Hi, we need a rail-guided case shuttle for our storage racks: a robot that runs along one rack level, fetches full totes from the shelves on either side, carries them and puts them back. We sell the racks through regional dealers, and they're losing jobs to systems that have one. Their fitters must be able to change a wheel or a worn part of the drives on site with hand tools, without taking the frame apart. Plan on 600 a year, at a works cost of about €11,000 each.

The tote is 772 mm long across the aisle, 460 wide and 333 high, and weighs up to 60 kg full. It may lie 30 mm off line on the shelf. Whatever takes hold of it must travel at least 1,800 mm sideways from rest, to either side, at 1.2 m/s or more. Along the aisle I want 5 m/s, full speed within 3 s with a full tote, and stops within ±3 mm. The rack's charging contacts come up from below and give 48 V, 150 A at most. It should work three minutes at an average 300 W, then recharge in 15 s.

The rack's post faces are 1,148 mm apart. Design the running rails too, in 2.5 m lengths, with their tops flush with the shelf decks, 115 mm above the rail base. They bolt to the posts with M10, in rows 25 and 85 mm above that base. Over the rail tops you have 400 mm of headroom, below them 100 mm. The rack's lift takes a machine up to 1,550 mm long and 125 kg empty. It's indoors, dusty, -5 to 40 °C, inside a fenced and interlocked rack. We still need an emergency stop to ISO 13850 that can be reached from both ends.

The designer's answer:

**A machine narrower than its own reach**

The post faces leave 1,148 mm, and the arms must reach 1,800 mm to either side, so they have to telescope. Lifting the tote on forks would put 60 kg on the end of a 1.8 m cantilever. Clamping its sides would need an axis to set the arms' spacing and stiff arms to squeeze with. There is one tote width to serve and a cost to hold, so I drag the tote instead: two arms at a fixed spacing, with a finger at each end that swings down behind it. The tote's weight then stays on the shelf or on the shuttle.

That gives an open bay between two end bodies. Each arm lies between the bay and a body's cross wall, in 66 mm of depth. Two stainless ledges carry the tote 12 mm above the rail top, with 12° ramps at their ends. The side guides stand 502 mm apart and flare to 536, so a 460 mm tote may arrive up to 38 mm off line.

The ball slides are 1,010 mm long. Two moving stages would each need 900 mm of stroke, leaving 110 mm of overlap. I use three stages of 679 mm, which carry the fingers 2,036 mm; buffers stand at 690. A short cage of 300 mm allows 710. The stages of one arm weigh an estimated 14 kg, and at full reach they load the first slide with about 150 N m; it bears 700.

With both arms out, the shuttle's centre of mass moves about 0.36 m sideways (40 kg m over 112 kg), still inside the wheels at 0.52 m. In case something snags, a block at each guide roller reaches under the rail's inner lip, 3 mm below it.

**What the drag asks of the arm drive**

With a friction of 0.3, a 60 kg tote takes 0.3 × 589 = 177 N. Starting it at 1 m/s² adds 60 N, so each of two fingers pulls about 120 N. Stages two and three are drawn by steel-cord belts, and each adds as much travel as the first, so the first stage feels three times the tip force: 530 N, plus about 40 N for slides and pulleys, plus 230 N to accelerate. That makes 800 N.

A 400 W servo of 1.27 N m with a 20:1 planetary gearbox gives about 860 N at a 22-tooth pulley. At 3,000 rpm the first stage runs at 440 mm/s and the fingers at 1.32 m/s. The ramp is the hard moment. With half the weight climbing it, 294 × tan(12° + 16.7°) + 88 = 249 N, or 790 N at the first stage with losses. The drive therefore takes the ramp at steady speed.

A motor for each arm would need electronic synchronising and a second drive. One motor turns both through a cross shaft, whose clamp coupling sets the arms in phase. A double-sided toothed belt under each arm meets a rack on the first stage. An endless belt would be trapped by the bay's beams, so this one is joined by fifteen pins and threaded round the closed frame.

Each finger is 8 mm wear steel, turned by a 1 N m gearmotor; the blade's weight asks about 0.2 N m. It rests on a stop when level and again 3° past upright, so its own weight holds it at rest. Against 2 m/s² of travel it needs 12°, or a gearmotor shown to hold unpowered, as in an emergency stop.

**Grip, not power, sets the pace**

A 1 kW servo drives the front axle through a 3:1 toothed belt. On 100 mm wheels, 3,000 rpm gives 5.2 m/s. I ramp at 2 m/s²: 172 kg × 2 plus about 25 N of rolling drag is 370 N. The motor peaks at 555 N, but the driven axle bears only about 820 N. That asks a friction of 0.45, or 0.48 once some 44 N of weight shifts off it, and polyurethane on dry steel gives little more than 0.5. If dusty rails prove worse, 1.7 m/s² still meets the 3 s.

The rear wheels sit on sprung swing arms, so that all four stay on an uneven rail. One rear axle carries an absolute encoder, free of drive slip, and a reader takes the position from a code tape in the left rail.

Three minutes at 300 W is 54 kJ, and returning that in 15 s means 3.6 kW. A battery small enough to carry would suffer, so the main store is an 83 F supercapacitor bank. From 48 to 24 V it holds ½ × 83 × (48² − 24²) = 72 kJ, and at 150 A it refills in 13 s. A converter holds the drives at 48 V as the bank falls. A small battery backs the 24 V side and lets a shuttle with a flat bank creep to its charger.

**Cables that follow three stages**

Main power crosses the bay inside one extruded beam, signals and their 24 V supply inside the other. A flat cable runs round a roller on the first stage to the second, then in a small energy chain to the third. The arms have no sliding contacts. A sprung clamp with 6 mm of travel each way keeps the cable taut as the belts stretch.

**Shapes that 600 a year can pay for**

Cast end bodies would need tooling and still need machining. I cut the walls, side plates and rib plates from 6061 sheet by laser, locate them with spring pins and screw them together. Beams and stages are 6063 extrusions, since their sections are constant. The hoods and fascias are vacuum-formed ABS with draft on their sides; injection tools of that size wouldn't pay. The small hub caps are moulded. Motors, gearboxes, slides, pulleys and bearings are catalogue items.

**Building it and getting back in**

The rear body comes first, then spindle, cross shaft and beams, then the front body closes the frame. The arm belts are threaded next. The arms are built from their guides inward and lowered in, followed by ledges, electrics, travel drive, wheels and covers. To change a wheel, the fitter prises off a cap and undoes one M8 screw. To change an arm belt, he slackens the tail pulley and drives the pins out.

**Check against the brief**

- Size: met. Length is 1,376 mm of 1,550; width 1,089 mm of 1,148 over the finger screws; 347 mm of 400 above the rail with fingers up, 87 mm of 100 below it at the charging shoe.
- Mass: I budgeted 95 kg, with 26 kg more for rails and empty tote, but my tally of pieces comes to about 112 kg. I use that in the sums. Under 125 kg on paper; to be weighed.
- Sideways travel and speed: met, at 2,036 mm for 1,800 and 1.32 m/s for 1.2.
- 60 kg tote, up to 30 mm off line: the guides take it, at up to 38 mm; the drive isn't shown to, with about 7% in hand on a guess. The friction of 0.3, and what the guides add when they centre a tote, are to be tested, and the motor's heat at overload worked out.
- 5 m/s: met at 5.2. Full speed within 3 s: 2.5 s by calculation, to be tested on dusty rails.
- Stops within ±3 mm: to be tested.
- Three minutes' work and 15 s charging: met by calculation, with 72 kJ for 54 kJ plus losses and 13 s to refill, if the rack's charger limits its own current, which the buyer must confirm.
- -5 to 40 °C: slotted holes let the side guides and fascia stiffeners grow; the electronics are to be tested cold. The LiFePO4 battery needs a heater, as it mustn't charge below 0 °C.
- Dust: not shown. The arm slides need wipers, and the bare controller board a cover.
- Emergency stop: a button on each hood, both in a two-channel relay that ramps the drives down and then removes torque. Each button still needs a yellow background. To be assessed to ISO 13850.
- Rails: sizes met, flush at 115 mm with both bolt rows. How far the running face bends under a standing wheel is to be tested. Sag and twist over the 1,754 mm between the inner bolt holes must be worked out.
- Site service: met for wheels and arm belts. The travel belt is endless, but passes through the gap at a slackened axle coupling. For the steel-cord belts inside an arm, that arm has to come out; the frame stays whole, but the job is to be tried on site.
- €11,000: not costed; quotes for 600 a year are needed. One drive for both arms, fixed spacing, laser-cut plates and formed covers serve it.

Three more weak spots remain. At full reach the arm tips sink an estimated 11 of the 22 mm they have over the shelf. The belt joint holds 2,000 N against 1,700 N from the drive if one arm is blocked, before belt tension, so the peak must be cut or the joint strengthened. And that peak on one fingertip, 567 N, would pull about 12 kN on its M6 screw, more than its preload, so the drive's current must be limited while fingers are engaged.

design.py (build123d, millimetres) builds the pieces and their assembly, and ends with product, the parts list, where each made piece names the folder of its shop programs. Its other words: bodies: what moves as one, the first standing still; joins: how the copies of a body hold; joints: a tree, each at 0 in the pose drawn; stops: copies that meet at the end of a range; couples: gears, screws, belts and cables; springs: their two ends; cables: drawn only; order: each copy with the way it comes from, and how far; show: about six seconds of the product at work; stands: false if it is held, hung or bolted down; mounted: what a wall, door or bench holds; carries: the load of its use; yearly: how many are made in a year; spec: the ratings, loads, sizes and flows of such a product; drives: what moves each axis; tools: tool points with their payload; tolerances: datums, sizes and fits that matter, by piece. Part 1 of 5:

FILE: design.py
"""Rail-guided case shuttle of fixed width: two hooded end bodies, an open bay, two telescopic arms and four fingers.

x runs across the aisle, y along the rails, z up from the rails' undersides. Pieces of an end body are built as they
lie in the rear one (+y); pieces of an arm are built with y = 0 on the arm's inner face.
"""
import functools
import math
from collections import defaultdict, namedtuple

from build123d import *


X, Y, Z = Vector(1, 0, 0), Vector(0, 1, 0), Vector(0, 0, 1)
SIDES = (1, -1)
SLIP = 0.03  # off a shaft that slides into a hub
CENTRE_D, CENTRE_DEPTH = 4, 2 / math.tan(math.radians(30))  # the lathe's centre hole in a slender shaft

# Rails
RAIL_T, RAIL_TOP, RAIL_IN, RAIL_OUT = 2.5, 115, 510, 574
RAIL_FROM, RAIL_LENGTH = -850, 2500
RAIL_GROOVE, RAIL_LIP, RAIL_TRACK = 4, 32, 45
RAIL_HOLE_D, RAIL_HOLE_FIRST, RAIL_HOLE_PITCH, RAIL_HOLE_Z = 11, 133, 120, (25, 85)
TRAVEL = (-220, 1020)
CODE_TAPE, CODE_TAPE_Z = (0.3, 12), 54  # inside the left rail

# Wheels
WHEEL_D, WHEEL_W, WHEEL_X, WHEEL_Y = 100, 33, 508, 450
AXLE_Z = RAIL_TOP + WHEEL_D / 2
TYRE_EDGE_R, HUB_D, HUB_W, HUB_WEB, CAP_D = 3, 88, 30, 22.5, 78
CAP_T, CAP_BEAD, CAP_GROOVE, CAP_SLITS, CAP_NOTCH = 1.5, 0.5, 2.5, 6, (6, 2)  # snap bead and pry notch
HUB_HOLES, HUB_HOLE_D, HUB_HOLE_CIRCLE = 6, 16, 54
# Axles, bearings and suspension
AXLE_D, COLLAR_D, STUB_FROM, AXLE_HALF = 20, 26, 420, 410
BEARING_D, BEARING_W, BEARING_SHOULDER_D = 47, 20.6, 42
BEARING_SEAT_D, JOURNAL_D = 46.98, 20.01  # the middles of N7 and k6
CARRIER_OUT, CARRIER_R, BLOCK_SIZE, BLOCK_HOLES, BLOCK_SPIGOT = 486, 35, (88, 78), (36, 30), 4
RETAINER_D, RETAINER_BORE, RETAINER_T, RETAINER_CIRCLE = 68, 41, 3, 57
Clip = namedtuple("Clip", "groove width t rim lug")
AXLE_CLIP, FINGER_CLIP = Clip(19, 1.3, 1.2, 2.6, 4), Clip(11.5, 1.1, 1, 1.8, 3.3)  # DIN 471
KEY_W, KEY_L, LONG_KEY_L, KEY_SEAT, KEY_OVER = 6, 18, 32, 3.5, 2.8  # DIN 6885
WHEEL_KEY_AT = 11
PIVOT_Y, PIVOT_R, SPRING_Y, SWING_STOP_Y, SWING_END_Y, SWING_HALF = 390, 15, 495, 513, 526, 18
SWING_PIN_D, SWING_HOLE_D, SWING = 8, 14, 1.35
DOWEL_GRIP = 0.03  # off a hole that is reamed for an m6 dowel
SPRING_D, SPRING_WIRE, SPRING_COILS, SPRING_FITTED, SPRING_FREE, SPRING_SINK = 18, 3, 5.5, 30, 35, 4  # 136 N/mm at the wheel, which bears 300 N empty and 450 N loaded
SPRING_Z = AXLE_Z + SWING_HALF - SPRING_SINK
SEAT_SIZE = (25, 30, 20)
Bush = namedtuple("Bush", "bore d length flange_d flange")
PIVOT_BUSH, FINGER_BUSH, BUSH_GRIP = Bush(16, 18, 12, 24, 1), Bush(12, 14, 12, 20, 1), 0.06
PIVOT_L, PIVOT_THREAD, PIVOT_PLAY = 25, 12, 0.2  # ISO 7379
ENCODER_D, ENCODER_L, ENCODER_CIRCLE, TETHER_T, TETHER_RISE = 58, 30, 64, 0.4, 4
ROLLER_D, ROLLER_W, ROLLER_X, ROLLER_Y, ROLLER_Z = 47, 20, 486, 600, 88
ROLLER_THROW = 1.5  # the post is eccentric, and sets the play at the rail
ROLLER_BLOCK, HOOK_GAP = (56, 40, 25), 3  # the roller's block reaches under the rail's lip, and keeps the shuttle from tipping
ROLLER_FOOT = RAIL_TOP - RAIL_LIP - HOOK_GAP
ROLLER_BLOCK_Z = ROLLER_FOOT - ROLLER_BLOCK[2]

# End bodies
EDGE_BREAK = 0.3  # on the cut edges that a hand meets
FLOOR_T, FLOOR_TOP, FLOOR_HALF, FLOOR_FROM = 4, 52, 499, 340
FLOOR_Z = FLOOR_TOP - FLOOR_T
WALL_Y, WALL_T, WALL_HALF, WALL_TOP = 346, 8, 490, 236
WALL_BACK = WALL_Y + WALL_T
PLATE_T, SIDE_IN, SIDE_END, SIDE_WINDOW = 10, 452, 572, 72
SIDE_OUT, SIDE_X = SIDE_IN + PLATE_T, SIDE_IN + PLATE_T / 2
SWING_IN = SIDE_OUT + PIVOT_BUSH.flange + PIVOT_PLAY
ENCODER_X = SWING_IN - TETHER_RISE - ENCODER_L
RIB_IN, RIB_END, RIB_SLOT = 140, 632, 26
RIB_OUT, RIB_X = RIB_IN + PLATE_T, RIB_IN + PLATE_T / 2
PLATE_SCREW_Z, PLATE_PIN_Z = (80, 125, 212), (62, 228)
LOCATOR_D, LOCATOR_L = 4, 16  # ISO 8752 spring pins locate plates, beams and arm guides on the walls
RIB_CABLE, SIDE_CABLE, WALL_CABLE = (388, 95), (395, 105), (435, 115)
WALL_WINDOWS, WALL_WINDOW_H = ((-268, -108), (-72, 72), (168, 268)), 44  # behind the arm guide
BANK_WINDOW = (320, 140)  # in the rear floor; the capacitor bank's base shuts it
BUFFER_Y, BUFFER_H = 560, 18
Grommet = namedtuple("Grommet", "hole bore length")
GROMMETS = {"Ledge grommet": Grommet(6, 3.5, 3), "Small grommet": Grommet(10, 6, 8), "Side grommet": Grommet(14, 10, 10), "Trunk grommet": Grommet(22, 19, 8)}

# Bay
BEAM_X, BEAM_W, BEAM_H, BEAM_Z, BEAM_WALL, BEAM_CORNER, BEAM_SIDE = 280, 60, 40, 92, 4, 14, 8
BEAM_TOP = BEAM_Z + BEAM_H / 2
LEDGE_T, LEDGE_TOP, LEDGE_IN, LEDGE_OUT, LEDGE_HALF, LEDGE_HEM = 3, 127, 120, 274, 505, 15
RAMP_FROM, RAMP_L, RAMP_ANGLE, RAMP_OUT, RAMP_RELIEF = 420, 85, 12, 267, 3  # the ramp ends 5 under the rail's top, and is as wide as the side guides' mouth
FENCE_TOP, FENCE_KNEE, FENCE_END, FENCE_LOW, FENCE_H = 189, 351, 497, 147, 15
FENCE_T, FENCE_END_T = 20, 3  # the side guides stand 502 apart, and flare to 536 at their ends
BEARER_T, BEARER_FROM, BEARER_L = LEDGE_TOP - LEDGE_T - BEAM_TOP, 126, 144
PAD_SIZE = (100, 28, 5)

# Hood: plan, roof and trim
SKIN, NOSE_Y, NOSE_R, CORNER_R, CORNER_X, SIDE_FLARE, HOOD_DRAFT = 3, 688, 1900, 78, 412, 4.2, 3
NOSE_CENTRE = NOSE_Y - NOSE_R
CORNER_Y = NOSE_CENTRE + math.sqrt((NOSE_R - CORNER_R) ** 2 - CORNER_X**2)
HOOD_BACK, HOOD_FOOT, HOOD_WAIST, BACK_Z, BACK_SLOPE, HOOD_EDGE_R = 348, 126, 200, 246, 33, 7
# y, then the heights of crown, ridge, ridge's foot and edge
ROOF = [(330, 317, 301, 292, 279), (390, 323, 303, 293, 281), (460, 322, 302, 291, 277), (520, 311, 292, 279, 266),
        (580, 290, 272, 258, 244), (640, 260, 246, 230, 213), (700, 223, 212, 195, 175)]
RIDGE_X, RIDGE_TAPER, RIDGE_W, ROOF_HALF = 305, 0.035, 58, 530
BROW = [(300, 206), (355, 198)]  # x and z where the brow steps down
SEAM_Y, SEAM_GAP, NOTCH_Y, NOTCH_Z = 612, 1, 470, 197
STOP_AT, STOP_SEAT_R, STOP_HOLE = Vector(125, 508, 304), 21, 22.5
ANTENNA_AT, ANTENNA_SEAT_R, ANTENNA_HOLE = Vector(414, 530, 267), 18, 12.5
BRACKET_X, BRACKET_W, BRACKET_T, BRACKET_FOOT, BRACKET_LEG, BRACKET_SCREW_AT = 200, 40, 4, 206, 40, 26
# Fascia and light band
FASCIA_FOOT, FASCIA_INSET, FASCIA_LEAN, FASCIA_BLEND_X = 100, 4.5, 4, 400
CHIN_INSET, CHIN_TOP, CHIN_HALF = 4, 133, (396, 351)
ARCH, ARCH_R = [(445, FASCIA_FOOT), (464, HOOD_FOOT)], 7  # over the guide roller
BUTTON_X, BUTTON_Z, BUTTON_HOLE, BUTTON_SEAL = (-115, -57, 57, 115), 187, 22.25, 1.4
POST_ANGLE, POST_H, POST_SET_BACK, FASCIA_BLOCK = 9, 50, 20, (30, 30, 20)
STIFFENER_Z, STIFFENER_T, STIFFENER_BACK, EAR_Y, EAR_W = 164, 6, 614, 587, 24  # behind the buttons
BAND_TABS, BAND_TAB_W = (-7.5, 0, 7.5), 30  # angles along the nose at which the floor backs the band
BAND_T, BAND_R, BAND_CORNER_R, BAND_FLAT, BAND_TOP, BAND_FROM = 2, 1890, 40, 3, 99, 545
DOT, DOT_PITCH, DOT_COLUMNS, DOT_Z = 4, 14, 45, (66, 77, 88)
LIGHT_T, LIGHT_Z, LIGHT_ANGLE = 4, (60, 94), 19.4

# Arms: y from the inner face. Each stage runs on a ball slide on the one before
ARM_Y, REACH, STROKE = 280, 2036, 690  # each stage has 11 to spare before its buffer, in which the drive stops from full speed
ARM_T = WALL_Y - ARM_Y
WEB_3, WEB_2, WEB_1, WEB_0 = (0, 3), (17, 23), (36, 44), (57, ARM_T)
SLIDE_HALF, SLIDE_CAGE = 505, 300
HALF_3, HALF_2, HALF_1, HALF_0 = 520, 531, 531, SLIDE_HALF
SLIDE_H, SLIDE_T, SLIDE_RAIL_T, SLIDE_WALL, SLIDER_H, SLIDER_T = 28, 13, 12.25, 4, 15, 7.5  # the catalogue's size 28
SLIDE_HOLE_D, SLIDE_SEAT_D, SLIDE_SEAT_T = 4.8, 9, 2.5  # the rail's counterbored holes, ISO 273 coarse, let it be set straight
SLIDE_Z, SLIDE_RAIL_X, SLIDER_X = (145.5, 145.5, 151), (70, 210, 350, 490), (45, 185, 325, 465)
FOOT_Z, SKIRT_Z, DECK_Z, DECK_T, SHELF_Z, SHELF_T, SHELF_OUT = 130.5, 137, 195.5, 4, 229.5, 5, 63.5  # at full reach the tip sinks 11 of its 22 above the shelf
BOX_W, BOX_TOP, BOX_WALL, LID_T, LID_EAR = 41, 303, 3, 2, 8
BOX_Y, BOX_FLOOR, BOX_ROOF = BOX_W / 2, SHELF_Z + SHELF_T, BOX_TOP - BOX_WALL
HEAD_Y, HEAD_Z, HEAD_HALF = (WEB_2[0], 25), (DECK_Z + SHELF_Z) / 2, 15.5
WEB_1_Y, GUIDE_Z = sum(WEB_1) / 2, (FOOT_Z + DECK_Z) / 2
SIGHT_HOLES, SIGHT_SLOT, SIGHT_SLOT_Z, SIGHT_SLOT_R = ((6, 426, 243), (4, 372, 241), (4, 507, 208), (4, 426, 181), (4, 408, 181), (4, 511, 143)), (22, 13), 180.5, 3  # diameter, x and z
# Doubling belts, their pulleys and the stops
IDLER_D, IDLER_FLANGE_D, IDLER_W, IDLER_SLEEVE, FLAT_BELT_T = 28, 31, 10.6, 13, 1.5
FORK_LANE_Z, FORK_IDLER_X, HEAD_IDLER_X, PULLEY_BEARER_T, PULLEY_BEARER_L = (177.5, 166), 507, 514, 6, 52
LANE_Y, PULLEY_BEARER_Y = (HEAD_Y[1] + IDLER_SLEEVE / 2, HEAD_Y[1] + 1.5 * IDLER_SLEEVE), HEAD_Y[1] + 2 * IDLER_SLEEVE
FORK_ROOT, FORK_R, FORK_PLAY = 488, 3, 0.3  # each end of the first stage is slotted into a fork for its wheels
FORK_PIN_D, FORK_PIN_L = 5, 40
KEEPER_X = FORK_IDLER_X + (IDLER_FLANGE_D + FORK_PIN_D) / 2 + 0.5  # a second pin shuts the fork, and keeps belt and cable between their flanges
STOP_PIN_D, FORK_STOP_X, HEAD_STOP_X, STOP_PIN_L = 6, 476, 488, (26, 18)  # ISO 8734; the first stage's buffers stand in its solid web
STOP_SLEEVE_D, STOP_SLEEVE_L, STOP_SLEEVE_GRIP = 8, 9, 0.2  # polyurethane on the pins' free ends
ANCHOR_SIZE, ANCHOR_HOLES = (53, 10, 8), (39, 48)
ANCHOR_SWAGE, ANCHOR_WINDOW = 14, (23, 34)  # the belt's end, and the room for the nut that draws it in
FORK_ANCHOR_X, HEAD_ANCHOR_X = (STROKE - x + STOP_SLEEVE_D / 2 for x in (FORK_STOP_X, HEAD_STOP_X))
HEAD_BUFFER_Z = SHELF_Z - ANCHOR_SIZE[2]
GUARD_T, GUARD_IN, GUARD_NOTCH, GUARD_SCREW_RISE = 4, 4.5, 9, 11
# The fingers' feed: a flat cable runs round a roller on the first stage to the second, and in an energy chain to the third
FEED_T, FEED_ROLLER_W, FEED_SLEEVE = 1.2, 6, 7
FEED_Z = FORK_LANE_Z[0] + (IDLER_SLEEVE + FEED_SLEEVE) / 2  # the roller stands on the upper belt's pulley, so that cable and belt run together
FEED_CLAMP, FEED_CLAMP_HOLES, FEED_CLAMP_EXIT, FEED_CLAMP_X = (46, 6, 5), (32, 41), 18, -430
# On the guide a sprung clamp keeps the cable at 22 N, so that its longest span sags 2, and gives way when the belts stretch or are reset
TAKE_UP, TAKE_UP_DROP, TAKE_UP_BORE, TAKE_UP_SLOT = 6, 2.5, 4.2, (22, 8)  # its travel each way, and its draw screw's drop under the cable
TAKE_UP_CLAMP, TAKE_UP_THREAD, TAKE_UP_NUT, TAKE_UP_BLOCK = (36, 10, 9), 12, 2, (16, 16, 10)
TAKE_UP_SPRING_D, TAKE_UP_WIRE, TAKE_UP_COILS, TAKE_UP_FITTED, TAKE_UP_FREE = 7, 0.9, 20, 30, 45
TAKE_UP_X = -(FORK_ANCHOR_X + ANCHOR_SIZE[0] + TAKE_UP)
TAKE_UP_AXIS = Vector(0, WEB_0[0] - TAKE_UP_BLOCK[2] / 2, FEED_Z - TAKE_UP_DROP)
TAKE_UP_BLOCK_X, TAKE_UP_BLOCK_TOP = TAKE_UP_X - TAKE_UP_CLAMP[0] - TAKE_UP_NUT - TAKE_UP - TAKE_UP_BLOCK[0] / 2, TAKE_UP_AXIS.Z + TAKE_UP_BLOCK[2] / 2
CHAIN_H, CHAIN_R, CHAIN_END_X, CHAIN_LOOP_X, CHAIN_BRACKET, CHAIN_BRACKET_HOLES = 10, 20, -400, -40, (22, 13), (6, 16)
CHAIN_Z = SLIDE_Z[2] + SLIDE_H / 2 + CHAIN_H / 2  # it lies on the last slide's rail
GROMMET_AT = Vector(-372, 12.5, SHELF_Z)  # where the cable enters the third stage's box
FLAG_SIZE = (24, 5, 10)  # a sensor in the wall sees it when the third stage is in
FLAG_Z, ARM_SENSOR_D = SHELF_Z - FLAG_SIZE[2] / 2, 8
# Fingers
FINGER_BLOCK_L, FINGER_BLOCK_W, FINGER_POCKET_D, FINGER_POCKET_L = 44, 34, 20.25, 9  # the block seats on the box's inner wall and floor, 1 clear of the others
FINGER_Y, FINGER_Z, FINGER_L, FINGER_W, FINGER_T, FINGER_HUB_D = BOX_WALL + FINGER_BLOCK_W / 2, 257, 205, 16, 8, 28
FINGER_COLLAR_L, FINGER_CAP_D, FINGER_CAP_T = 7, 22, 2
FINGER_SQUARE, FINGER_FLANGE_D, FINGER_FLANGE_T, FINGER_JOURNAL_D, FINGER_PLAY, FINGER_SHIM_T = 10, 20, 3, 11.95, 0.1, 0.5
FINGER_GAP = FINGER_BUSH.flange + FINGER_PLAY + FINGER_FLANGE_T
FINGER_SHIM_AT = FINGER_POCKET_L - FINGER_BLOCK_L - FINGER_BUSH.flange - FINGER_SHIM_T
FINGER_GROOVE_AT, FINGER_SHAFT_BACK = FINGER_SHIM_AT - FINGER_PLAY - FINGER_CLIP.width, 5 - FINGER_BLOCK_L
FINGER_MOTOR_D, FINGER_MOTOR_CIRCLE, FINGER_MOTOR_SHAFT, FINGER_MOTOR_FLAT, FINGER_MOTOR_REACH = 32, 26, 6, 5.5, 13
FINGER_SOCKET_L, FINGER_SOCKET_PLAY = 9, 0.06  # the motor's shaft floats in it, and takes torque only
FINGER_PIN_D, FINGER_PIN_L, FINGER_PIN_DROP, FINGER_LUG, FINGER_LUG_R, FINGER_LEAN = 5, 24, 17, 5.5, 19.5, 3  # the blade stops level, and that many degrees past upright
SIGHT_GAP = 1.2  # between an inductive sensor and its target
HOME_SENSOR_D, HOME_SENSOR_L, HOME_Z = 6.5, 30, 289  # sees the finger when it stands upright
FINGER_BOARD, FINGER_BOARD_X, FINGER_BOARD_HOLES, FINGER_BOARD_DROP = (200, 32), -97, 176, 16  # it hangs under the lid, and lifts out with it
HATCH, HATCH_R, LID_SCREW_X = (224, 34), 6, (-450, -225, 31, 450)
BOARD_T = 1.6

# Toothed belts: pitch, teeth of the belt and of its two pulleys, width, land under the pitch line, a tooth's width and height
Belt = namedtuple("Belt", "pitch teeth wheels width land tooth")
ARM_BELT = Belt(8, 214, (22, 22), 25, 0.69, (4.9, 3.38))
BELT_PINS, BELT_PIN_D = 15, 1.6  # its ends are pinned together in the middle of the lower run, which never comes under the rack
TRAVEL_BELT = Belt(5, 105, (72, 24), 25, 0.57, (3, 2))
SHAFT_X, SHAFT_Z, SHAFT_D = (ARM_BELT.teeth - ARM_BELT.wheels[0]) * ARM_BELT.pitch / 4, 93.5, 25
RACK_W, RACK_T, RACK_GROOVE_W, RACK_GROOVE_DEPTH, RACK_GROOVE_R, RACK_MOUTH = 20, 8, 5.4, 3.6, 2.5, 0.5  # takes the HTD 8M tooth, 5.15 x 3.38
RACK_HALF, RACK_Z = 60 * ARM_BELT.pitch, FOOT_Z - RACK_T
PULLEY_HUB_L, PULLEY_FLANGE_T, PULLEY_PLAY, PULLEY_KEY_AT = 10, 1.5, 2, 18.5
PULLEY_Y = ARM_Y + WEB_1_Y - (ARM_BELT.width + PULLEY_PLAY) / 2 - PULLEY_FLANGE_T - PULLEY_HUB_L
COUPLING_Y, COUPLING_L, SHAFT_JOURNAL, SPINDLE_END, GEARBOX_KEY_Y = 230, 50, 86, 395, 376
GEARBOX_D, GEARBOX_PILOT, GEARBOX_CIRCLE, GEARBOX_L = 60, 40, 52, 96
FLANGE_BOLTS, FLANGE_BASE = 71, 12
TENSION_BLOCK, TENSION_EYE, TENSION_SLOT = (70, 15, 30), 15, 12
TRAVEL_CENTRES, MOTOR_Z, MOTOR_SLIDE, MOTOR_SLOT = 137.2, 115, 6, 7
MOTOR_Y = WHEEL_Y + math.sqrt(TRAVEL_CENTRES**2 - (AXLE_Z - MOTOR_Z) ** 2)
TRAVEL_BELT_X, DRIVE_KEY_X, COUPLING_X = 168.5, 174, (STUB_FROM + AXLE_HALF) / 2
Servo = namedtuple("Servo", "flange length pilot circle shaft reach")
TRAVEL_SERVO, ARM_SERVO = Servo(80, 180, 70, 90, 19, 40), Servo(60, 140, 50, 70, 14, 30)

# Sensors
SENSOR_PLATE_T, SENSOR_PLATE_X, SENSOR_PLATE_Z = 4, (468, 520), (136, 192)
SLOT_SENSOR, SLOT_SENSOR_AT = (27, 17, 48), Vector(506.5, WALL_BACK + SENSOR_PLATE_T, 164)
LANE_SENSOR, LANE_SENSOR_AT = (24, 17, 34), Vector(-523, WALL_BACK + SENSOR_PLATE_T, 224)
BAY_SENSOR, BAY_SENSOR_AT, BAY_SENSOR_HOLES = (30, 12, 5), Vector(425, LEDGE_OUT - LEDGE_T, 137.5), 20  # flat, so that it lies behind the side guide's face
LEDGE_CABLE = Vector(392, 262, LEDGE_TOP - LEDGE_T)
CABLE_GUARD_T, CABLE_GUARD_H, CABLE_GUARD_Z, CABLE_GUARD_X, CABLE_GUARD_END = 2, 11, 122.5, (466, 505), 402  # keeps the sensors' leads off rail and tyre
CABLE_TIE_D, CABLE_TIE_AT = 4, 8
READER, READER_Y, READER_LUG, READER_SET = (44, 20, 30), 470, 14, 2  # it hangs level with the code tape, and is set up or down in its slots

# Electrics on the floors, in each end body's own frame: end, x, y, turn, length, width, height
Unit = namedtuple("Unit", "end x y turn length width height")
UNITS = {"Travel drive": Unit(-1, -30, 430, 0, 150, 97, 36), "Converter": Unit(-1, -300, 450, 0, 130, 80, 38), "Backup battery": Unit(-1, -300, 545, 0, 150, 65, 95),
         "Radio": Unit(-1, 230, 585, 0, 100, 56, 28), "Safety relay": Unit(-1, 120, 545, 90, 100, 45, 45),
         "Arm drive": Unit(1, -292, 490, 90, 120, 76, 32), "Capacitor bank": Unit(1, -52, 515, 90, 186, 372, 150), "Bus converter": Unit(1, 245, 507, 0, 150, 70, 60),
         "Main contactor": Unit(1, 200, 440, 0, 46, 46, 60), "Isolator": Unit(1, 202, 583, 0, 64, 56, 120), "Charge contactor": Unit(1, 400, 425, 0, 46, 46, 60),
         "Fuse holder": Unit(1, 307, 563, 0, 96, 36, 40), "Terminal block": Unit(1, 300, 440, 0, 80, 50, 34),
         "Control fuses": Unit(1, 395, 600, 0, 50, 36, 26), "Signal box": Unit(1, -292, 592, 0, 60, 40, 22)}
UNIT_FOOT, UNIT_FOOT_T = 12, 4
ISOLATOR_HANDLE, ISOLATOR_NECK_D, ISOLATOR_GRIP = Vector(UNITS["Isolator"].x, 672, 151), 18, 6  # its handle stands outside the rear fascia
STORE_POLE, BATTERY_POLE = -14, 14  # across the isolator
SHOE = Unit(1, 395, 515, 90, 110, 60, 16)
CONTROLLER, CONTROLLER_AT, CONTROLLER_HOLES, CONTROLLER_RISE = (160, 100), (270, 480), (150, 90), 12
CONTROLLER_PLUGS = {"right slot": (-62, -42), "right overhang": (-48, -42), "lane": (-34, -42), "trunk": (-20, -42), "load": (-6, -42), "home": (7, -42),
                    "left overhang": (20, -42), "left slot": (33, -42), "rear arm": (47, -42), "front arm": (62, -42),
                    "supply": (-60, 42), "drive": (-42, 42), "code": (-26, 42), "buttons": (-11, 42), "radio": (4, 42), "light": (18, 42), "stop": (54, 42)}
FINGER_PLUGS = {"supply": (-68, 9), "left": (-68, -9), "right": (68, -9)}

# Tote
TOTE_L, TOTE_W, TOTE_H, TOTE_WALL = 772, 460, 333, 3
TOTE_BASE, TOTE_MOUTH, TOTE_COLLAR, TOTE_GRIP = (712, 424), (738, 440), 38, 124
TOTE_SIDE_RIBS, TOTE_END_RIBS, TOTE_BELTS = (-305, -152, 0, 152, 305), (125, 175), (8, 47, 169)
TOTE_FOOT_RIBS = (150, 205)
TOTE_RIB_SET_BACK, TOTE_PUSH, TOTE_SHELF = 12, 380, 970


# ---------------------------------------------------------------- screws and holes
CAP, BUTTON, SUNK, HEX, GRUB = "ISO4762", "ISO7380", "ISO10642", "ISO4017", "ISO4026"
SCREW_TITLE = {CAP: "Cap screw", BUTTON: "Button screw", SUNK: "Countersunk screw", HEX: "Hexagon bolt", GRUB: "Set screw"}
PITCH = {3: 0.5, 4: 0.7, 5: 0.8, 6: 1, 8: 1.25, 10: 1.5, 12: 1.75}
TAP_DRILL = {3: 2.5, 4: 3.3, 5: 4.2, 6: 5, 8: 6.8, 10: 8.5, 12: 10.2}
CLEARANCE = {3: 3.4, 4: 4.5, 5: 5.5, 6: 6.6, 8: 9, 10: 11, 12: 13}
COUNTERSINK = {3: 6.8, 4: 9}
Bore = namedtuple("Bore", "at way d depth through thread tapped sink reamed", defaults=(True, 0, 0, 0, False))


class Screws(namedtuple("Screws", "kind size length heads way grip")):
    """Like screws that go in side by side: where their heads bear, the way that they point, and the thickness that they clamp."""

    @property
    def name(self):
        """The shuttle's screws come with a polyamide patch on the thread, DIN 267-28."""
        return f"{SCREW_TITLE[self.kind]} M{self.size}x{self.length}" + ", locking patch" * (self.kind != HEX)

    def mirrored(self, sx, sy=1):
        flip = lambda v: Vector(sx * v.X, sy * v.Y, v.Z)
        return self._replace(heads=[flip(Vector(p)) for p in self.heads], way=flip(self.way))

    def moved(self, frame):
        return self._replace(heads=[point(frame, p) for p in self.heads], way=heading(frame, self.way))

    def clear(self, depth=None, start=0):
        """Their clearance holes, in a piece that begins start under the heads."""
        sink = COUNTERSINK[self.size] if self.kind == SUNK and not start else 0
        return [Bore(Vector(p) + self.way * start, self.way, CLEARANCE[self.size], depth or self.grip, sink=sink) for p in self.heads]

    def tap(self, through=None):
        """Their tapped holes: through a wall of that thickness, or blind with room under the tip."""
        pitch = PITCH[self.size]
        tapped = through or math.ceil(self.length - self.grip + 1.5 * pitch)
        depth = through or math.ceil(tapped + 2.5 * pitch)
        return [Bore(Vector(p) + self.way * self.grip, self.way, TAP_DRILL[self.size], depth, bool(through), self.size, tapped) for p in self.heads]


def point(frame, p):
    return (frame * Pos(Vector(p))).position


def heading(frame, way):
    return point(frame, way) - frame.position


def seat(at, way, across=None):
    """A place whose z points along way, and whose x points across."""
    return Plane(Vector(at), x_dir=across, z_dir=way).location


def polar(radius, angle):
    return Vector(radius * math.cos(math.radians(angle)), radius * math.sin(math.radians(angle)))


def square_of(circle):
    """The four corners of a square of holes on that circle."""
    return [polar(circle / 2, angle) for angle in (45, 135, 225, 315)]


def both(screws):
    """The screws and their mirror images across the shuttle's middle."""
    return [screws, screws.mirrored(-1)]


def tapped_hole(at, way, size, depth, through=False):
    return Bore(Vector(at), way, TAP_DRILL[size], depth if through else math.ceil(depth + 2.5 * PITCH[size]), through, size, depth)


def on_nose(inset, x, z):
    """The point at x on the nose's arc, inset behind the hood's waist."""
    return Vector(x, NOSE_CENTRE + math.sqrt((NOSE_R - inset) ** 2 - x * x), z)


def fascia_inset(z):
    return FASCIA_INSET + (BROW[0][1] - z) * math.tan(math.radians(FASCIA_LEAN))


def fence_z(x):
    """The middle of the side guide at x."""
    return FENCE_TOP - FENCE_H / 2 - max(abs(x) - FENCE_KNEE, 0) * (FENCE_TOP - FENCE_LOW) / (FENCE_END - FENCE_KNEE)


def unit_place(unit):
    return Pos(unit.x, unit.y, FLOOR_TOP) * Rot(0, 0, unit.turn)


def unit_screws(unit):
    """The screws through the feet of an electric unit, in its own frame."""
    rows = [s * (unit.width / 2 - 10) for s in SIDES] if unit.width > 70 else [0]
    return Screws(CAP, 4, 8, [(s * (unit.length / 2 + UNIT_FOOT / 2), y, UNIT_FOOT_T) for s in SIDES for y in rows], -Z, UNIT_FOOT_T)


# Places that several pieces share
END = {1: Location(), -1: Rot(0, 0, 180)}
WHEEL = seat((WHEEL_X, WHEEL_Y, AXLE_Z), X, Z)
OVER = Pos(0, 0, AXLE_Z) * Rot(0, 180, 0) * Pos(0, 0, -AXLE_Z)  # turns a wheel's carrier over to the other side
HEAD_OVER = Pos(0, 0, HEAD_Z) * Rot(0, 180, 0) * Pos(0, 0, -HEAD_Z)
CABLE_GUARD_OVER = Pos(0, 0, CABLE_GUARD_Z) * Rot(0, 180, 0) * Pos(0, 0, -CABLE_GUARD_Z)
BOX_ROUND = Pos(0, FINGER_Y, 0) * Rot(0, 0, 180) * Pos(0, -FINGER_Y, 0)
FORK_WHEELS = [{"Belt pulley": (FORK_LANE_Z[0], IDLER_SLEEVE), "Cable roller": (FEED_Z, FEED_SLEEVE)}, {"Belt pulley": (FORK_LANE_Z[1], IDLER_SLEEVE)}]  # right and left
FORK_SLOTS = [(min(z - (sleeve + FORK_PLAY) / 2 for z, sleeve in wheels.values()), max(z + (sleeve + FORK_PLAY) / 2 for z, sleeve in wheels.values())) for wheels in FORK_WHEELS]
READER_SEAT = seat((SIDE_OUT, READER_Y, CODE_TAPE_Z), X, Y)
SLIDE_SEATS = [Pos(0, web[0], z) for web, z in zip((WEB_0, WEB_1, WEB_2), SLIDE_Z)]
FINGER_BOARD_SEAT = Pos(FINGER_BOARD_X, BOX_Y, BOX_TOP - FINGER_BOARD_DROP) * Rot(180, 0, 0)  # its sockets face down
FINGER_SEAT = seat((HALF_3, FINGER_Y, FINGER_Z), X, Z)
GEARBOX_SEAT = seat((-SHAFT_X, WALL_BACK, SHAFT_Z), Y, -X)
SHOE_SEAT = Pos(SHOE.x, SHOE.y, FLOOR_Z) * Rot(0, 0, SHOE.turn) * Rot(180, 0, 0)
SLOPE_UP = Vector(0, math.cos(math.radians(BACK_SLOPE)), math.sin(math.radians(BACK_SLOPE)))
SLOPE_OUT = X.cross(SLOPE_UP)
BRACKET_KNEE = Vector(0, WALL_BACK, BACK_Z + (WALL_BACK - HOOD_BACK) * SLOPE_UP.Z / SLOPE_UP.Y - SKIN / SLOPE_UP.Y)
POST_SEATS = [Pos(0, NOSE_CENTRE, 0) * Rot(0, 0, s * POST_ANGLE) * Pos(0, NOSE_R - CHIN_INSET - SKIN - POST_SET_BACK, FLOOR_TOP) for s in SIDES]
BUTTON_SEATS = [seat(p, (p - Vector(0, NOSE_CENTRE, BUTTON_Z)).normalized() - Z * math.tan(math.radians(FASCIA_LEAN)))
                for p in (on_nose(fascia_inset(BUTTON_Z), x, BUTTON_Z) for x in BUTTON_X)]
RAIL_HOLE_Y = [end + s * (RAIL_HOLE_FIRST + k * RAIL_HOLE_PITCH) for end, s in ((RAIL_FROM, 1), (RAIL_FROM + RAIL_LENGTH, -1)) for k in range(3)]
CONTROLLER_POSTS = [Vector(CONTROLLER_AT[0] + sx * CONTROLLER_HOLES[0] / 2, CONTROLLER_AT[1] + sy * CONTROLLER_HOLES[1] / 2, FLOOR_TOP) for sx in SIDES for sy in SIDES]
# The belt anchors, each with its x pointing away from its pulley and its z away from the face that it is screwed to
ANCHOR_SEATS = {
    "guide": [seat((-s * FORK_ANCHOR_X, WEB_0[0], z), -Y, -s * X) for s, z in zip(SIDES, FORK_LANE_Z)],
    "stage 1": [seat((-s * HEAD_ANCHOR_X, y, DECK_Z), Z, -s * X) for s, y in zip(SIDES, LANE_Y)],
    "stage 2": [seat((-s * FORK_ANCHOR_X, WEB_2[1], z), Y, -s * X) for s, z in zip(SIDES, FORK_LANE_Z)],
    "stage 3": [seat((-s * HEAD_ANCHOR_X, y, SHELF_Z), -Z, -s * X) for s, y in zip(SIDES, LANE_Y)]}
# The flat cable's clamps and the energy chain's end brackets lie likewise
CLAMP_SEATS = {"guide": seat((TAKE_UP_X, WEB_0[0], FEED_Z), -Y, -X), "stage 2": seat((FEED_CLAMP_X, WEB_2[1], FEED_Z), Y, -X)}
CLAMP_EXITS = {carrier: point(place, X * FEED_CLAMP_EXIT) for carrier, place in CLAMP_SEATS.items()}
CHAIN_SEATS = {"stage 2": seat((CHAIN_END_X, WEB_2[0], CHAIN_Z), -Y, -X), "stage 3": seat((CHAIN_END_X, WEB_3[1], CHAIN_Z + 2 * CHAIN_R), Y, -X)}
WALL_FEED = (-CLAMP_EXITS["guide"].X, FEED_Z)
ARM_HOME = Vector(0, ARM_Y + SHELF_OUT + SIGHT_GAP, FLAG_Z)  # the face of the sensor in the wall
# Where spring pins stand in a wall
SIDE_PINS, RIB_PINS = ([(x, z) for z in PLATE_PIN_Z] for x in (SIDE_X, RIB_X))
BEAM_PINS, GUIDE_PINS = [(BEAM_X + s * (BEAM_W - BEAM_SIDE) / 2, BEAM_Z) for s in SIDES], [(s * 370, GUIDE_Z) for s in SIDES]

# Screws of an end body
RAIL_BOLTS = Screws(HEX, 10, 20, [(RAIL_OUT, y, z) for y in RAIL_HOLE_Y[0:3:2] for z in RAIL_HOLE_Z], -X, RAIL_T)
SIDE_SCREWS = Screws(BUTTON, 5, 20, [(SIDE_X, WALL_Y, z) for z in PLATE_SCREW_Z], Y, WALL_T)
RIB_SCREWS = SIDE_SCREWS._replace(heads=[(RIB_X, WALL_Y, z) for z in PLATE_SCREW_Z])
FLOOR_WALL_SCREWS = Screws(BUTTON, 4, 16, [(x, WALL_Y + WALL_T / 2, FLOOR_Z) for x in (-335, -110, 110, 335)], Z, FLOOR_T)
FLOOR_SIDE_SCREWS = Screws(BUTTON, 5, 16, [(SIDE_X, y, FLOOR_Z) for y in (400, 530)], Z, FLOOR_T)
FLOOR_RIB_SCREWS = FLOOR_SIDE_SCREWS._replace(heads=[(RIB_X, y, FLOOR_Z) for y in (430, 510)])
ROLLER_SCREW = Screws(BUTTON, 8, 35, [(ROLLER_X, ROLLER_Y - ROLLER_THROW, ROLLER_BLOCK_Z)], Z, ROLLER_BLOCK[2])
ROLLER_BLOCK_SCREWS = Screws(CAP, 6, 65, [(SIDE_OUT + ROLLER_BLOCK[0], ROLLER_Y + s * 13, ROLLER_BLOCK_Z + ROLLER_BLOCK[2] / 2) for s in SIDES], -X, ROLLER_BLOCK[0])
BAND_SCREWS = Screws(BUTTON, 5, 10, [(SIDE_IN - BAND_T, BAND_FROM + y, 90) for y in (7, 19)], X, BAND_T)
BRACKET_SCREWS = Screws(BUTTON, 5, 10, [(BRACKET_X + s * 11, WALL_BACK + BRACKET_T, BRACKET_FOOT + 12) for s in SIDES], -Y, BRACKET_T)
HOOD_SCREWS = Screws(BUTTON, 4, 8, [BRACKET_KNEE + X * BRACKET_X + SLOPE_UP * BRACKET_SCREW_AT + SLOPE_OUT * SKIN], -SLOPE_OUT, SKIN)
POST_SCREWS = Screws(CAP, 4, 30, [p.position + Z * (POST_H + FASCIA_BLOCK[2]) for p in POST_SEATS], -Z, FASCIA_BLOCK[2])
EAR_SCREWS = Screws(BUTTON, 4, 12, [(SIDE_X, EAR_Y, STIFFENER_Z + STIFFENER_T)], -Z, STIFFENER_T)
STIFFENER_SCREWS = EAR_SCREWS._replace(heads=[(RIB_X, RIB_END - 8, STIFFENER_Z + STIFFENER_T)])
SENSOR_PLATE_SCREWS = Screws(CAP, 4, 10, [(SENSOR_PLATE_X[0] + 10, WALL_BACK + SENSOR_PLATE_T, SLOT_SENSOR_AT.Z + s * 18) for s in SIDES], -Y, SENSOR_PLATE_T)
SLOT_SENSOR_SCREWS = Screws(CAP, 3, 20, [SLOT_SENSOR_AT + Vector(0, SLOT_SENSOR[1], s * 19) for s in SIDES], -Y, SLOT_SENSOR[1])
LANE_SENSOR_SCREWS = SLOT_SENSOR_SCREWS._replace(heads=[LANE_SENSOR_AT + Vector(0, LANE_SENSOR[1], s * 12) for s in SIDES])
CABLE_GUARD_SCREWS = Screws(BUTTON, 3, 8, [(CABLE_GUARD_X[0] + x, WALL_Y - CABLE_GUARD_T, CABLE_GUARD_Z) for x in (6, 18)], Y, CABLE_GUARD_T)
READER_SCREWS = Screws(CAP, 4, 12, [(s * (READER[0] + UNIT_FOOT) / 2, READER_LUG / 2, UNIT_FOOT_T) for s in SIDES], -Z, UNIT_FOOT_T)
CONTROLLER_SCREWS = Screws(BUTTON, 3, 8, [p + Z * (CONTROLLER_RISE + BOARD_T) for p in CONTROLLER_POSTS], -Z, BOARD_T)
# Screws of the running gear
BLOCK_SCREWS = Screws(CAP, 6, 25, [(SIDE_IN, WHEEL_Y + sy * BLOCK_HOLES[0], AXLE_Z + sz * BLOCK_HOLES[1]) for sy in SIDES for sz in SIDES], X, PLATE_T)
RETAINER_SCREWS = Screws(BUTTON, 4, 12, [Vector(CARRIER_OUT + RETAINER_T, WHEEL_Y + p.X, AXLE_Z + p.Y) for p in (polar(RETAINER_CIRCLE / 2, a) for a in (0, 120, 240))], -X, RETAINER_T)
SEAT_Z = SPRING_Z + SPRING_FITTED - SPRING_SINK
SEAT_SCREWS = Screws(BUTTON, 5, 20, [(SIDE_IN, SPRING_Y + s * 8, SEAT_Z + 12) for s in SIDES], X, PLATE_T)
ENCODER_SCREWS = Screws(BUTTON, 3, 6, [(SWING_IN - TETHER_T, WHEEL_Y + s * ENCODER_CIRCLE / 2, AXLE_Z) for s in SIDES], X, TETHER_T)
WHEEL_SCREW = Screws(BUTTON, 8, 16, [(0, 0, HUB_WEB + 2)], -Z, 2.5)
MOTOR_SCREWS = Screws(CAP, 6, 30, [Vector(RIB_OUT + 1.6, MOTOR_Y + p.X, MOTOR_Z + p.Y) for p in square_of(TRAVEL_SERVO.circle)], -X, PLATE_T + 1.6)
FLANGE_SCREWS = Screws(CAP, 8, 20, [(s * FLANGE_BOLTS / 2, 0, FLANGE_BASE) for s in SIDES], -Z, FLANGE_BASE)
FLANGE_GRUB = Screws(GRUB, 4, 6, [(0, AXLE_D / 2 + 6, 21.5)], -Y, 0)
AXLE_BEARING_SEAT = seat((RIB_IN, WHEEL_Y, AXLE_Z), -X, Y)
# Screws of the bay
BEAM_SCREWS = Screws(CAP, 6, 25, [(BEAM_X + sx * (BEAM_W - BEAM_CORNER) / 2, WALL_BACK, BEAM_Z + sz * (BEAM_H - BEAM_CORNER) / 2) for sx in SIDES for sz in SIDES], -Y, WALL_T)
LEDGE_SCREWS = Screws(SUNK, 4, 20, [(BEAM_X + s * (BEAM_W - BEAM_CORNER) / 2, 245, LEDGE_TOP) for s in SIDES], -Z, LEDGE_T + BEARER_T)
FENCE_SCREWS = Screws(BUTTON, 3, 10, [(x, LEDGE_OUT, fence_z(x)) for x in (-420, -300, 0, 300, 420)], -Y, LEDGE_T)
PAD_SCREWS = Screws(SUNK, 4, 10, [(BEAM_X + s * 9, ARM_Y + WEB_1_Y, BEAM_TOP + PAD_SIZE[2]) for s in SIDES], -Z, PAD_SIZE[2])
BAY_SENSOR_SCREWS = Screws(BUTTON, 3, 8, [(s * BAY_SENSOR_HOLES / 2, 0, BAY_SENSOR[2]) for s in SIDES], -Z, BAY_SENSOR[2])
LOAD_SENSOR_SEAT, BEAM_CABLE = Pos(0, 0, BEAM_TOP), Vector(0, -40, BEAM_TOP - BEAM_WALL)
OVERHANG_SEATS = [seat((s * BAY_SENSOR_AT.X, BAY_SENSOR_AT.Y, BAY_SENSOR_AT.Z), -Y, X) for s in SIDES]
GEARBOX_SCREWS = Screws(CAP, 5, 16, [p - Z * WALL_T for p in square_of(GEARBOX_CIRCLE)], Z, WALL_T)
ARM_MOTOR_SCREWS = Screws(CAP, 5, 16, [p + Z * (GEARBOX_L + 8) for p in square_of(ARM_SERVO.circle)], -Z, 8)
TAIL_BOLT = Screws(CAP, 12, 70, [(SHAFT_X, PULLEY_Y + PULLEY_HUB_L - 2, SHAFT_Z)], Y, WALL_BACK - PULLEY_Y - PULLEY_HUB_L + 2)
TENSION_END = SHAFT_X - TENSION_EYE + TENSION_BLOCK[0]
DRAW_SCREW = Screws(CAP, 6, 40, [(SIDE_OUT, WALL_BACK + TENSION_BLOCK[1] / 2, SHAFT_Z)], -X, SIDE_OUT - TENSION_END)
GUIDE_SCREWS = Screws(BUTTON, 5, 16, [(s * x, WALL_BACK, GUIDE_Z) for s in SIDES for x in (90, 290, 420)], -Y, WALL_T)
WALL_GRUB = Screws(GRUB, 4, 6, [(0, WALL_Y + WALL_T / 2, FLAG_Z + ARM_SENSOR_D / 2 + 6)], -Z, 0)
# Screws of an arm
ANCHOR_SCREWS = Screws(SUNK, 3, 12, [(x, 0, ANCHOR_SIZE[2]) for x in ANCHOR_HOLES], -Z, ANCHOR_SIZE[2])
RACK_SEAT_Z = RACK_Z + 5.9
RACK_SCREWS = Screws(BUTTON, 4, 12, [(s * x, WEB_1_Y, RACK_SEAT_Z) for s in SIDES for x in (88, 272, 448)], Z, FOOT_Z - RACK_SEAT_Z)
SLIDE_SCREWS = Screws(BUTTON, 4, 8, [(s * x, -SLIDE_SEAT_T, 0) for s in SIDES for x in SLIDE_RAIL_X], Y, SLIDE_SEAT_T)
SLIDER_SCREWS = [Screws(SUNK, 4, length, [(s * x, web[0], z) for s in SIDES for x in SLIDER_X], Y, place.position.Y - SLIDE_T - web[0])
                 for length, web, z, place in zip((14, 12, 10), (WEB_1, WEB_2, WEB_3), SLIDE_Z, SLIDE_SEATS)]
GUARD_SCREWS = Screws(CAP, 3, 12, [(HALF_2 + GUARD_T, sum(HEAD_Y) / 2, HEAD_Z + s * GUARD_SCREW_RISE) for s in SIDES], -X, GUARD_T)
BEARER_SCREWS = GUARD_SCREWS._replace(heads=[(HALF_2 + GUARD_T, PULLEY_BEARER_Y + PULLEY_BEARER_T / 2, HEAD_Z + s * GUARD_SCREW_RISE) for s in SIDES])
IDLER_SCREW = Screws(BUTTON, 5, 40, [(HEAD_IDLER_X, PULLEY_BEARER_Y + PULLEY_BEARER_T, HEAD_Z)], -Y, 2 * IDLER_SLEEVE + PULLEY_BEARER_T)
CLAMP_SCREWS = Screws(SUNK, 3, 10, [(x, 0, FEED_CLAMP[2]) for x in FEED_CLAMP_HOLES], -Z, FEED_CLAMP[2])
TAKE_UP_SCREWS = Screws(SUNK, 3, 16, [(TAKE_UP_BLOCK_X + s * 4, ARM_T, TAKE_UP_BLOCK_TOP - TAKE_UP_BLOCK[1] + 4) for s in SIDES], -Y, WEB_0[1] - WEB_0[0])
TAKE_UP_SEAT = TAKE_UP_AXIS + X * (TAKE_UP_BLOCK_X - TAKE_UP_BLOCK[0] / 2)  # where the spring bears on the block
TAKE_UP_SCREW = Screws(CAP, 4, 60, [TAKE_UP_SEAT - X * TAKE_UP_FITTED], X, TAKE_UP_FITTED + TAKE_UP_BLOCK[0] + TAKE_UP + TAKE_UP_NUT)
CHAIN_SCREWS = {carrier: Screws(SUNK, 3, length, [(x, 0, web[0] - web[1]) for x in CHAIN_BRACKET_HOLES], Z, web[1] - web[0]).moved(CHAIN_SEATS[carrier])
                for carrier, length, web in (("stage 2", 10, WEB_2), ("stage 3", 8, WEB_3))}
FLAG_SCREWS = Screws(BUTTON, 3, 10, [(s * 7, SHELF_OUT - FLAG_SIZE[1] / 2, BOX_FLOOR) for s in SIDES], -Z, SHELF_T)
BLOCK_INNER_SCREWS = Screws(SUNK, 4, 8, [(506, 0, z) for z in (FINGER_Z, 283)], Y, BOX_WALL)
BLOCK_FLOOR_SCREW = Screws(SUNK, 4, 10, [(484, FINGER_Y, SHELF_Z)], Z, SHELF_T)
BLOCK_SLEEVE_L = 5  # it carries the outer screw through the box's wall, which the screw so leaves unbent
BLOCK_OUTER_SCREW = Screws(BUTTON, 5, 12, [(509, BOX_WALL + FINGER_BLOCK_W + BLOCK_SLEEVE_L, 291)], -Y, BLOCK_SLEEVE_L)
FINGER_MOTOR_SCREWS = Screws(CAP, 3, 30, [p - Z * (FINGER_BLOCK_L - 26) for p in square_of(FINGER_MOTOR_CIRCLE)[::2]], -Z, 26)
FINGER_TOP, FINGER_SHAFT_END = FINGER_GAP + FINGER_T + FINGER_COLLAR_L, FINGER_GAP + FINGER_T - 0.5

FINGER_SCREW = Screws(BUTTON, 6, 20, [(0, 0, FINGER_TOP + FINGER_CAP_T)], -Z, FINGER_TOP + FINGER_CAP_T - FINGER_SHAFT_END)
HOME_GRUB = Screws(GRUB, 4, 6, [(HALF_3 - FINGER_BLOCK_L / 2, FINGER_Y, HOME_Z + HOME_SENSOR_D / 2 + 6)], -Z, 0)
FINGER_BLOCK_TOP = BOX_ROOF - 1
LID_SCREWS = Screws(SUNK, 3, 6, [(x, BOX_Y, BOX_TOP + LID_T) for x in LID_SCREW_X], -Z, LID_T)
BOARD_TOP_SCREWS = Screws(BUTTON, 3, 8, [(FINGER_BOARD_X + s * FINGER_BOARD_HOLES / 2, BOX_Y, BOX_TOP + LID_T) for s in SIDES], -Z, LID_T)
BOARD_UNDER_SCREWS = Screws(BUTTON, 3, 8, [(x, y, BOX_TOP - FINGER_BOARD_DROP - BOARD_T) for x, y, _ in BOARD_TOP_SCREWS.heads], Z, BOARD_T)


def pin_holes(places, y, way, depth=None):
    """The holes for the spring pins at those x and z: through that depth, or blind under the pins' ends."""
    return [Bore(Vector(x, y, z), way, LOCATOR_D, depth or LOCATOR_L - WALL_T + 2, bool(depth)) for x, z in places]


def fork_holes(s, z):
    """At one end of the first stage: the buffer's hole, and those of the wheels' pin and the keeper, which are knocked out from below."""
    return [Bore(Vector(s * FORK_STOP_X, WEB_1[1], z), -Y, STOP_PIN_D - DOWEL_GRIP, WEB_1[1] - WEB_1[0], reamed=True),
            *(Bore(Vector(s * x, WEB_1_Y, DECK_Z), -Z, FORK_PIN_D - DOWEL_GRIP, FORK_PIN_L, reamed=True) for x in (FORK_IDLER_X, KEEPER_X)),
            *(Bore(Vector(s * x, WEB_1_Y, FOOT_Z), Z, FORK_PIN_D, DECK_Z - FOOT_Z - FORK_PIN_L) for x in (FORK_IDLER_X, KEEPER_X))]


def anchor_holes(carrier, through=None):
    return [hole for place in ANCHOR_SEATS[carrier] for hole in ANCHOR_SCREWS.moved(place).tap(through)]


def floor_holes(end):
    screws = [FLOOR_WALL_SCREWS, *both(FLOOR_SIDE_SCREWS), FLOOR_RIB_SCREWS.mirrored(end)]
    units = [unit_screws(unit).moved(unit_place(unit)) for unit in UNITS.values() if unit.end == end]
    holes = [h for s in screws for h in s.clear()] + [h for s in units for h in s.tap(FLOOR_T)]
    holes += [tapped_hole(p.position, -Z, 4, FLOOR_T, True) for p in POST_SEATS]
    return holes + (unit_screws(SHOE).moved(SHOE_SEAT).tap(FLOOR_T) if end == SHOE.end else [tapped_hole(p, -Z, 3, FLOOR_T, True) for p in CONTROLLER_POSTS])


def spring_pocket(z, way):
    return Bore(Vector((SWING_IN + CARRIER_OUT) / 2, SPRING_Y, z), way, SPRING_D + 0.5, SPRING_SINK, False)


TO_BEAM = Pos(-BEAM_X, 0, 0)
GUARDS = ("Pulley guard", "Narrow guard")  # at an arm's right and left end
# The drilled, reamed and tapped holes of each piece
HOLES = {
    "Wall": [*(h for s in (*both(SIDE_SCREWS), RIB_SCREWS, *both(BEAM_SCREWS), GUIDE_SCREWS, GEARBOX_SCREWS.moved(GEARBOX_SEAT)) for h in s.clear()),
             *(h for s in (*both(BRACKET_SCREWS), *both(SENSOR_PLATE_SCREWS), *both(CABLE_GUARD_SCREWS), FLANGE_SCREWS.moved(GEARBOX_SEAT)) for h in s.tap(WALL_T)), *FLOOR_WALL_SCREWS.tap(),
             *pin_holes([*((s * x, z) for s in SIDES for x, z in SIDE_PINS + BEAM_PINS), *RIB_PINS, *GUIDE_PINS], WALL_Y, Y, WALL_T),
             Bore(Vector(0, WALL_Y, FLAG_Z), Y, ARM_SENSOR_D + 0.1, WALL_T), tapped_hole((0, WALL_Y + WALL_T / 2, WALL_TOP), -Z, WALL_GRUB.size, WALL_TOP - FLAG_Z - 2, True)],
    "Side plate": [*SIDE_SCREWS.tap(), *FLOOR_SIDE_SCREWS.tap(), *BAND_SCREWS.tap(PLATE_T), *BLOCK_SCREWS.clear(), *SEAT_SCREWS.clear(), *DRAW_SCREW.clear(PLATE_T),
                   tapped_hole((SIDE_OUT, PIVOT_Y, AXLE_Z), -X, PIVOT_THREAD, PLATE_T, True), tapped_hole((SIDE_X, BUFFER_Y, WALL_TOP), -Z, 5, 12),
                   Bore(Vector(SIDE_OUT, SWING_STOP_Y, AXLE_Z), -X, SWING_PIN_D - DOWEL_GRIP, PLATE_T, reamed=True), *EAR_SCREWS.tap(),
                   *ROLLER_BLOCK_SCREWS.tap(PLATE_T), *READER_SCREWS.moved(READER_SEAT).tap(PLATE_T), *pin_holes(SIDE_PINS, WALL_BACK, Y)],
    "Roller block": [*ROLLER_BLOCK_SCREWS.clear(), *ROLLER_SCREW.clear()],
    "Rib plate": [*RIB_SCREWS.tap(), *FLOOR_RIB_SCREWS.tap(), *FLANGE_SCREWS.moved(AXLE_BEARING_SEAT).tap(PLATE_T), *STIFFENER_SCREWS.tap(), *pin_holes(RIB_PINS, WALL_BACK, Y)],
    "Front floor": floor_holes(-1),
    "Rear floor": floor_holes(1),
    "Hood": [*(h for s in both(HOOD_SCREWS) for h in s.clear()), Bore(STOP_AT, -Z, STOP_HOLE, SKIN), Bore(ANTENNA_AT, -Z, ANTENNA_HOLE, SKIN)],
    "Front fascia": [Bore(point(p, Z * 0.5), heading(p, -Z), BUTTON_HOLE, SKIN + 1) for p in BUTTON_SEATS],
    "Rear fascia": [Bore(ISOLATOR_HANDLE, -Y, BUTTON_HOLE, 3 * SKIN)],
    "Fascia block": [Bore(Z * FASCIA_BLOCK[2], -Z, CLEARANCE[4], FASCIA_BLOCK[2])],
    "Hood bracket": HOOD_SCREWS.tap(BRACKET_T),
    "Sensor plate": SLOT_SENSOR_SCREWS.tap(SENSOR_PLATE_T),
    "Lane sensor plate": [*SLOT_SENSOR_SCREWS.mirrored(-1).tap(SENSOR_PLATE_T), *LANE_SENSOR_SCREWS.tap(SENSOR_PLATE_T)],
    "Bay beam": [*(h for s in SIDES for h in (*BEAM_SCREWS.moved(TO_BEAM).mirrored(1, s).tap(), *LEDGE_SCREWS.moved(TO_BEAM).mirrored(1, s).tap(),
                                              *PAD_SCREWS.moved(TO_BEAM).mirrored(1, s).tap(BEAM_WALL), *pin_holes([(x - BEAM_X, z) for x, z in BEAM_PINS], s * WALL_Y, -s * Y))),
                 *BAY_SENSOR_SCREWS.moved(LOAD_SENSOR_SEAT).tap(BEAM_WALL), Bore(BEAM_CABLE + Z * BEAM_WALL, -Z, GROMMETS["Small grommet"].hole, BEAM_WALL)],
    "Ledge": [*(h._replace(at=h.at + h.way * h.depth, way=-h.way) for place in OVERHANG_SEATS for h in BAY_SENSOR_SCREWS.moved(place).tap(LEDGE_T)),
              *(h for s in both(LEDGE_SCREWS) for h in s.clear(LEDGE_T)),
              *(Bore(Vector(s * LEDGE_CABLE.X, LEDGE_CABLE.Y, LEDGE_CABLE.Z), Z, GROMMETS["Ledge grommet"].hole, LEDGE_T) for s in SIDES)],
    "Bearer": LEDGE_SCREWS.clear(BEARER_T, LEDGE_T),
    "Side guide": FENCE_SCREWS.tap(),
    "Belt pad": PAD_SCREWS.clear(),
    "Tension block": [*TAIL_BOLT.tap(TENSION_BLOCK[1]), tapped_hole(Vector(DRAW_SCREW.heads[0]) - X * DRAW_SCREW.grip, -X, 6, 24)],
    "Wheel hub": [Bore(polar(HUB_HOLE_CIRCLE / 2, (k + 0.5) * 360 / HUB_HOLES), Z, HUB_HOLE_D, HUB_WEB) for k in range(HUB_HOLES)],
    "Stub axle": WHEEL_SCREW.tap(),
    "Axle block": [*BLOCK_SCREWS.tap(CARRIER_OUT - SIDE_OUT), *RETAINER_SCREWS.tap()],
    "Swing arm": [*RETAINER_SCREWS.tap(), *ENCODER_SCREWS.tap(), *(spring_pocket(AXLE_Z + s * SWING_HALF, -s * Z) for s in SIDES),
                  Bore(Vector(CARRIER_OUT, PIVOT_Y, AXLE_Z), -X, PIVOT_BUSH.d, CARRIER_OUT - SWING_IN, reamed=True),
                  Bore(Vector(CARRIER_OUT, SWING_STOP_Y, AXLE_Z), -X, SWING_HOLE_D, CARRIER_OUT - SWING_IN)],
    "Retainer": RETAINER_SCREWS.clear(),
    "Spring seat": [*(hole._replace(depth=SEAT_SIZE[0]) for hole in SEAT_SCREWS.tap()), spring_pocket(SEAT_Z, Z)],
    "Arm guide": [*GUIDE_SCREWS.moved(Pos(0, -ARM_Y, 0)).tap(WEB_0[1] - WEB_0[0]), *anchor_holes("guide", WEB_0[1] - WEB_0[0]), *TAKE_UP_SCREWS.clear(),
                  *SLIDE_SCREWS.moved(SLIDE_SEATS[0]).tap(WEB_0[1] - WEB_0[0]), *pin_holes(GUIDE_PINS, ARM_T, -Y, WEB_0[1] - WEB_0[0])],
    "First stage": [*RACK_SCREWS.tap(), *(h for s, z in zip(SIDES, FORK_LANE_Z) for h in fork_holes(s, z)),
                    *(h for place, through in zip(ANCHOR_SEATS["stage 1"], (DECK_T, None)) for h in ANCHOR_SCREWS.moved(place).tap(through)),  # the outer pair runs on into the web
                    *SLIDER_SCREWS[0].clear(), *SLIDE_SCREWS.moved(SLIDE_SEATS[1]).tap(WEB_1[1] - WEB_1[0])],
    "Second stage": [*anchor_holes("stage 2", WEB_2[1] - WEB_2[0]), *CHAIN_SCREWS["stage 2"].clear(),
                     *CLAMP_SCREWS.moved(CLAMP_SEATS["stage 2"]).tap(WEB_2[1] - WEB_2[0]), Bore(CLAMP_EXITS["stage 2"], -Y, GROMMETS["Small grommet"].hole, WEB_2[1] - WEB_2[0]),
                     *SLIDER_SCREWS[1].clear(), *SLIDE_SCREWS.moved(SLIDE_SEATS[2]).tap(WEB_2[1] - WEB_2[0]), *(h for s in both(GUARD_SCREWS) for h in s.tap()),
                     *(h for s in both(IDLER_SCREW) for h in s.tap(HEAD_Y[1] - HEAD_Y[0])),
                     Bore(Vector(HEAD_STOP_X, HEAD_Y[1], HEAD_BUFFER_Z), -Y, STOP_PIN_D - DOWEL_GRIP, HEAD_Y[1] - HEAD_Y[0], reamed=True)],
    "Third stage": [*anchor_holes("stage 3", SHELF_T), *SLIDER_SCREWS[2].clear(), *CHAIN_SCREWS["stage 3"].clear(), *FLAG_SCREWS.clear(), *LID_SCREWS.tap(BOX_WALL),
                    *(h for s in (*both(BLOCK_INNER_SCREWS), *both(BLOCK_FLOOR_SCREW)) for h in s.clear()),
                    *(Bore(Vector(x, BOX_W, z), -Y, 8.5, BOX_WALL) for s in both(BLOCK_OUTER_SCREW) for x, _, z in s.heads),
                    *(Bore(Vector(s * x, 0, z), Y, d, SLIDER_SCREWS[2].grip if z < CHAIN_Z else BOX_WALL, sink=d + 2 * EDGE_BREAK) for s in SIDES for d, x, z in SIGHT_HOLES),
                    Bore(GROMMET_AT, Z, GROMMETS["Small grommet"].hole, SHELF_T)],
    "Lid": [*LID_SCREWS.clear(), *BOARD_TOP_SCREWS.clear()],
    "Home flag": FLAG_SCREWS.tap(FLAG_SIZE[2]),
    "Rack": [*(Bore(Vector(x, y, RACK_Z), Z, 8, z - RACK_Z, False) for x, y, z in RACK_SCREWS.heads), *RACK_SCREWS.clear()],
    "Take-up block": [*TAKE_UP_SCREWS.tap(TAKE_UP_BLOCK[2]), Bore(TAKE_UP_SEAT, X, TAKE_UP_BORE, TAKE_UP_BLOCK[0])],
    "Pulley bearer": [*BEARER_SCREWS.tap(), *IDLER_SCREW.clear(PULLEY_BEARER_T),
                      Bore(Vector(HEAD_STOP_X, PULLEY_BEARER_Y, 2 * HEAD_Z - HEAD_BUFFER_Z), Y, STOP_PIN_D - DOWEL_GRIP, PULLEY_BEARER_T, reamed=True)],
    **dict.fromkeys(GUARDS, [*GUARD_SCREWS.clear(), *BEARER_SCREWS.clear()]),
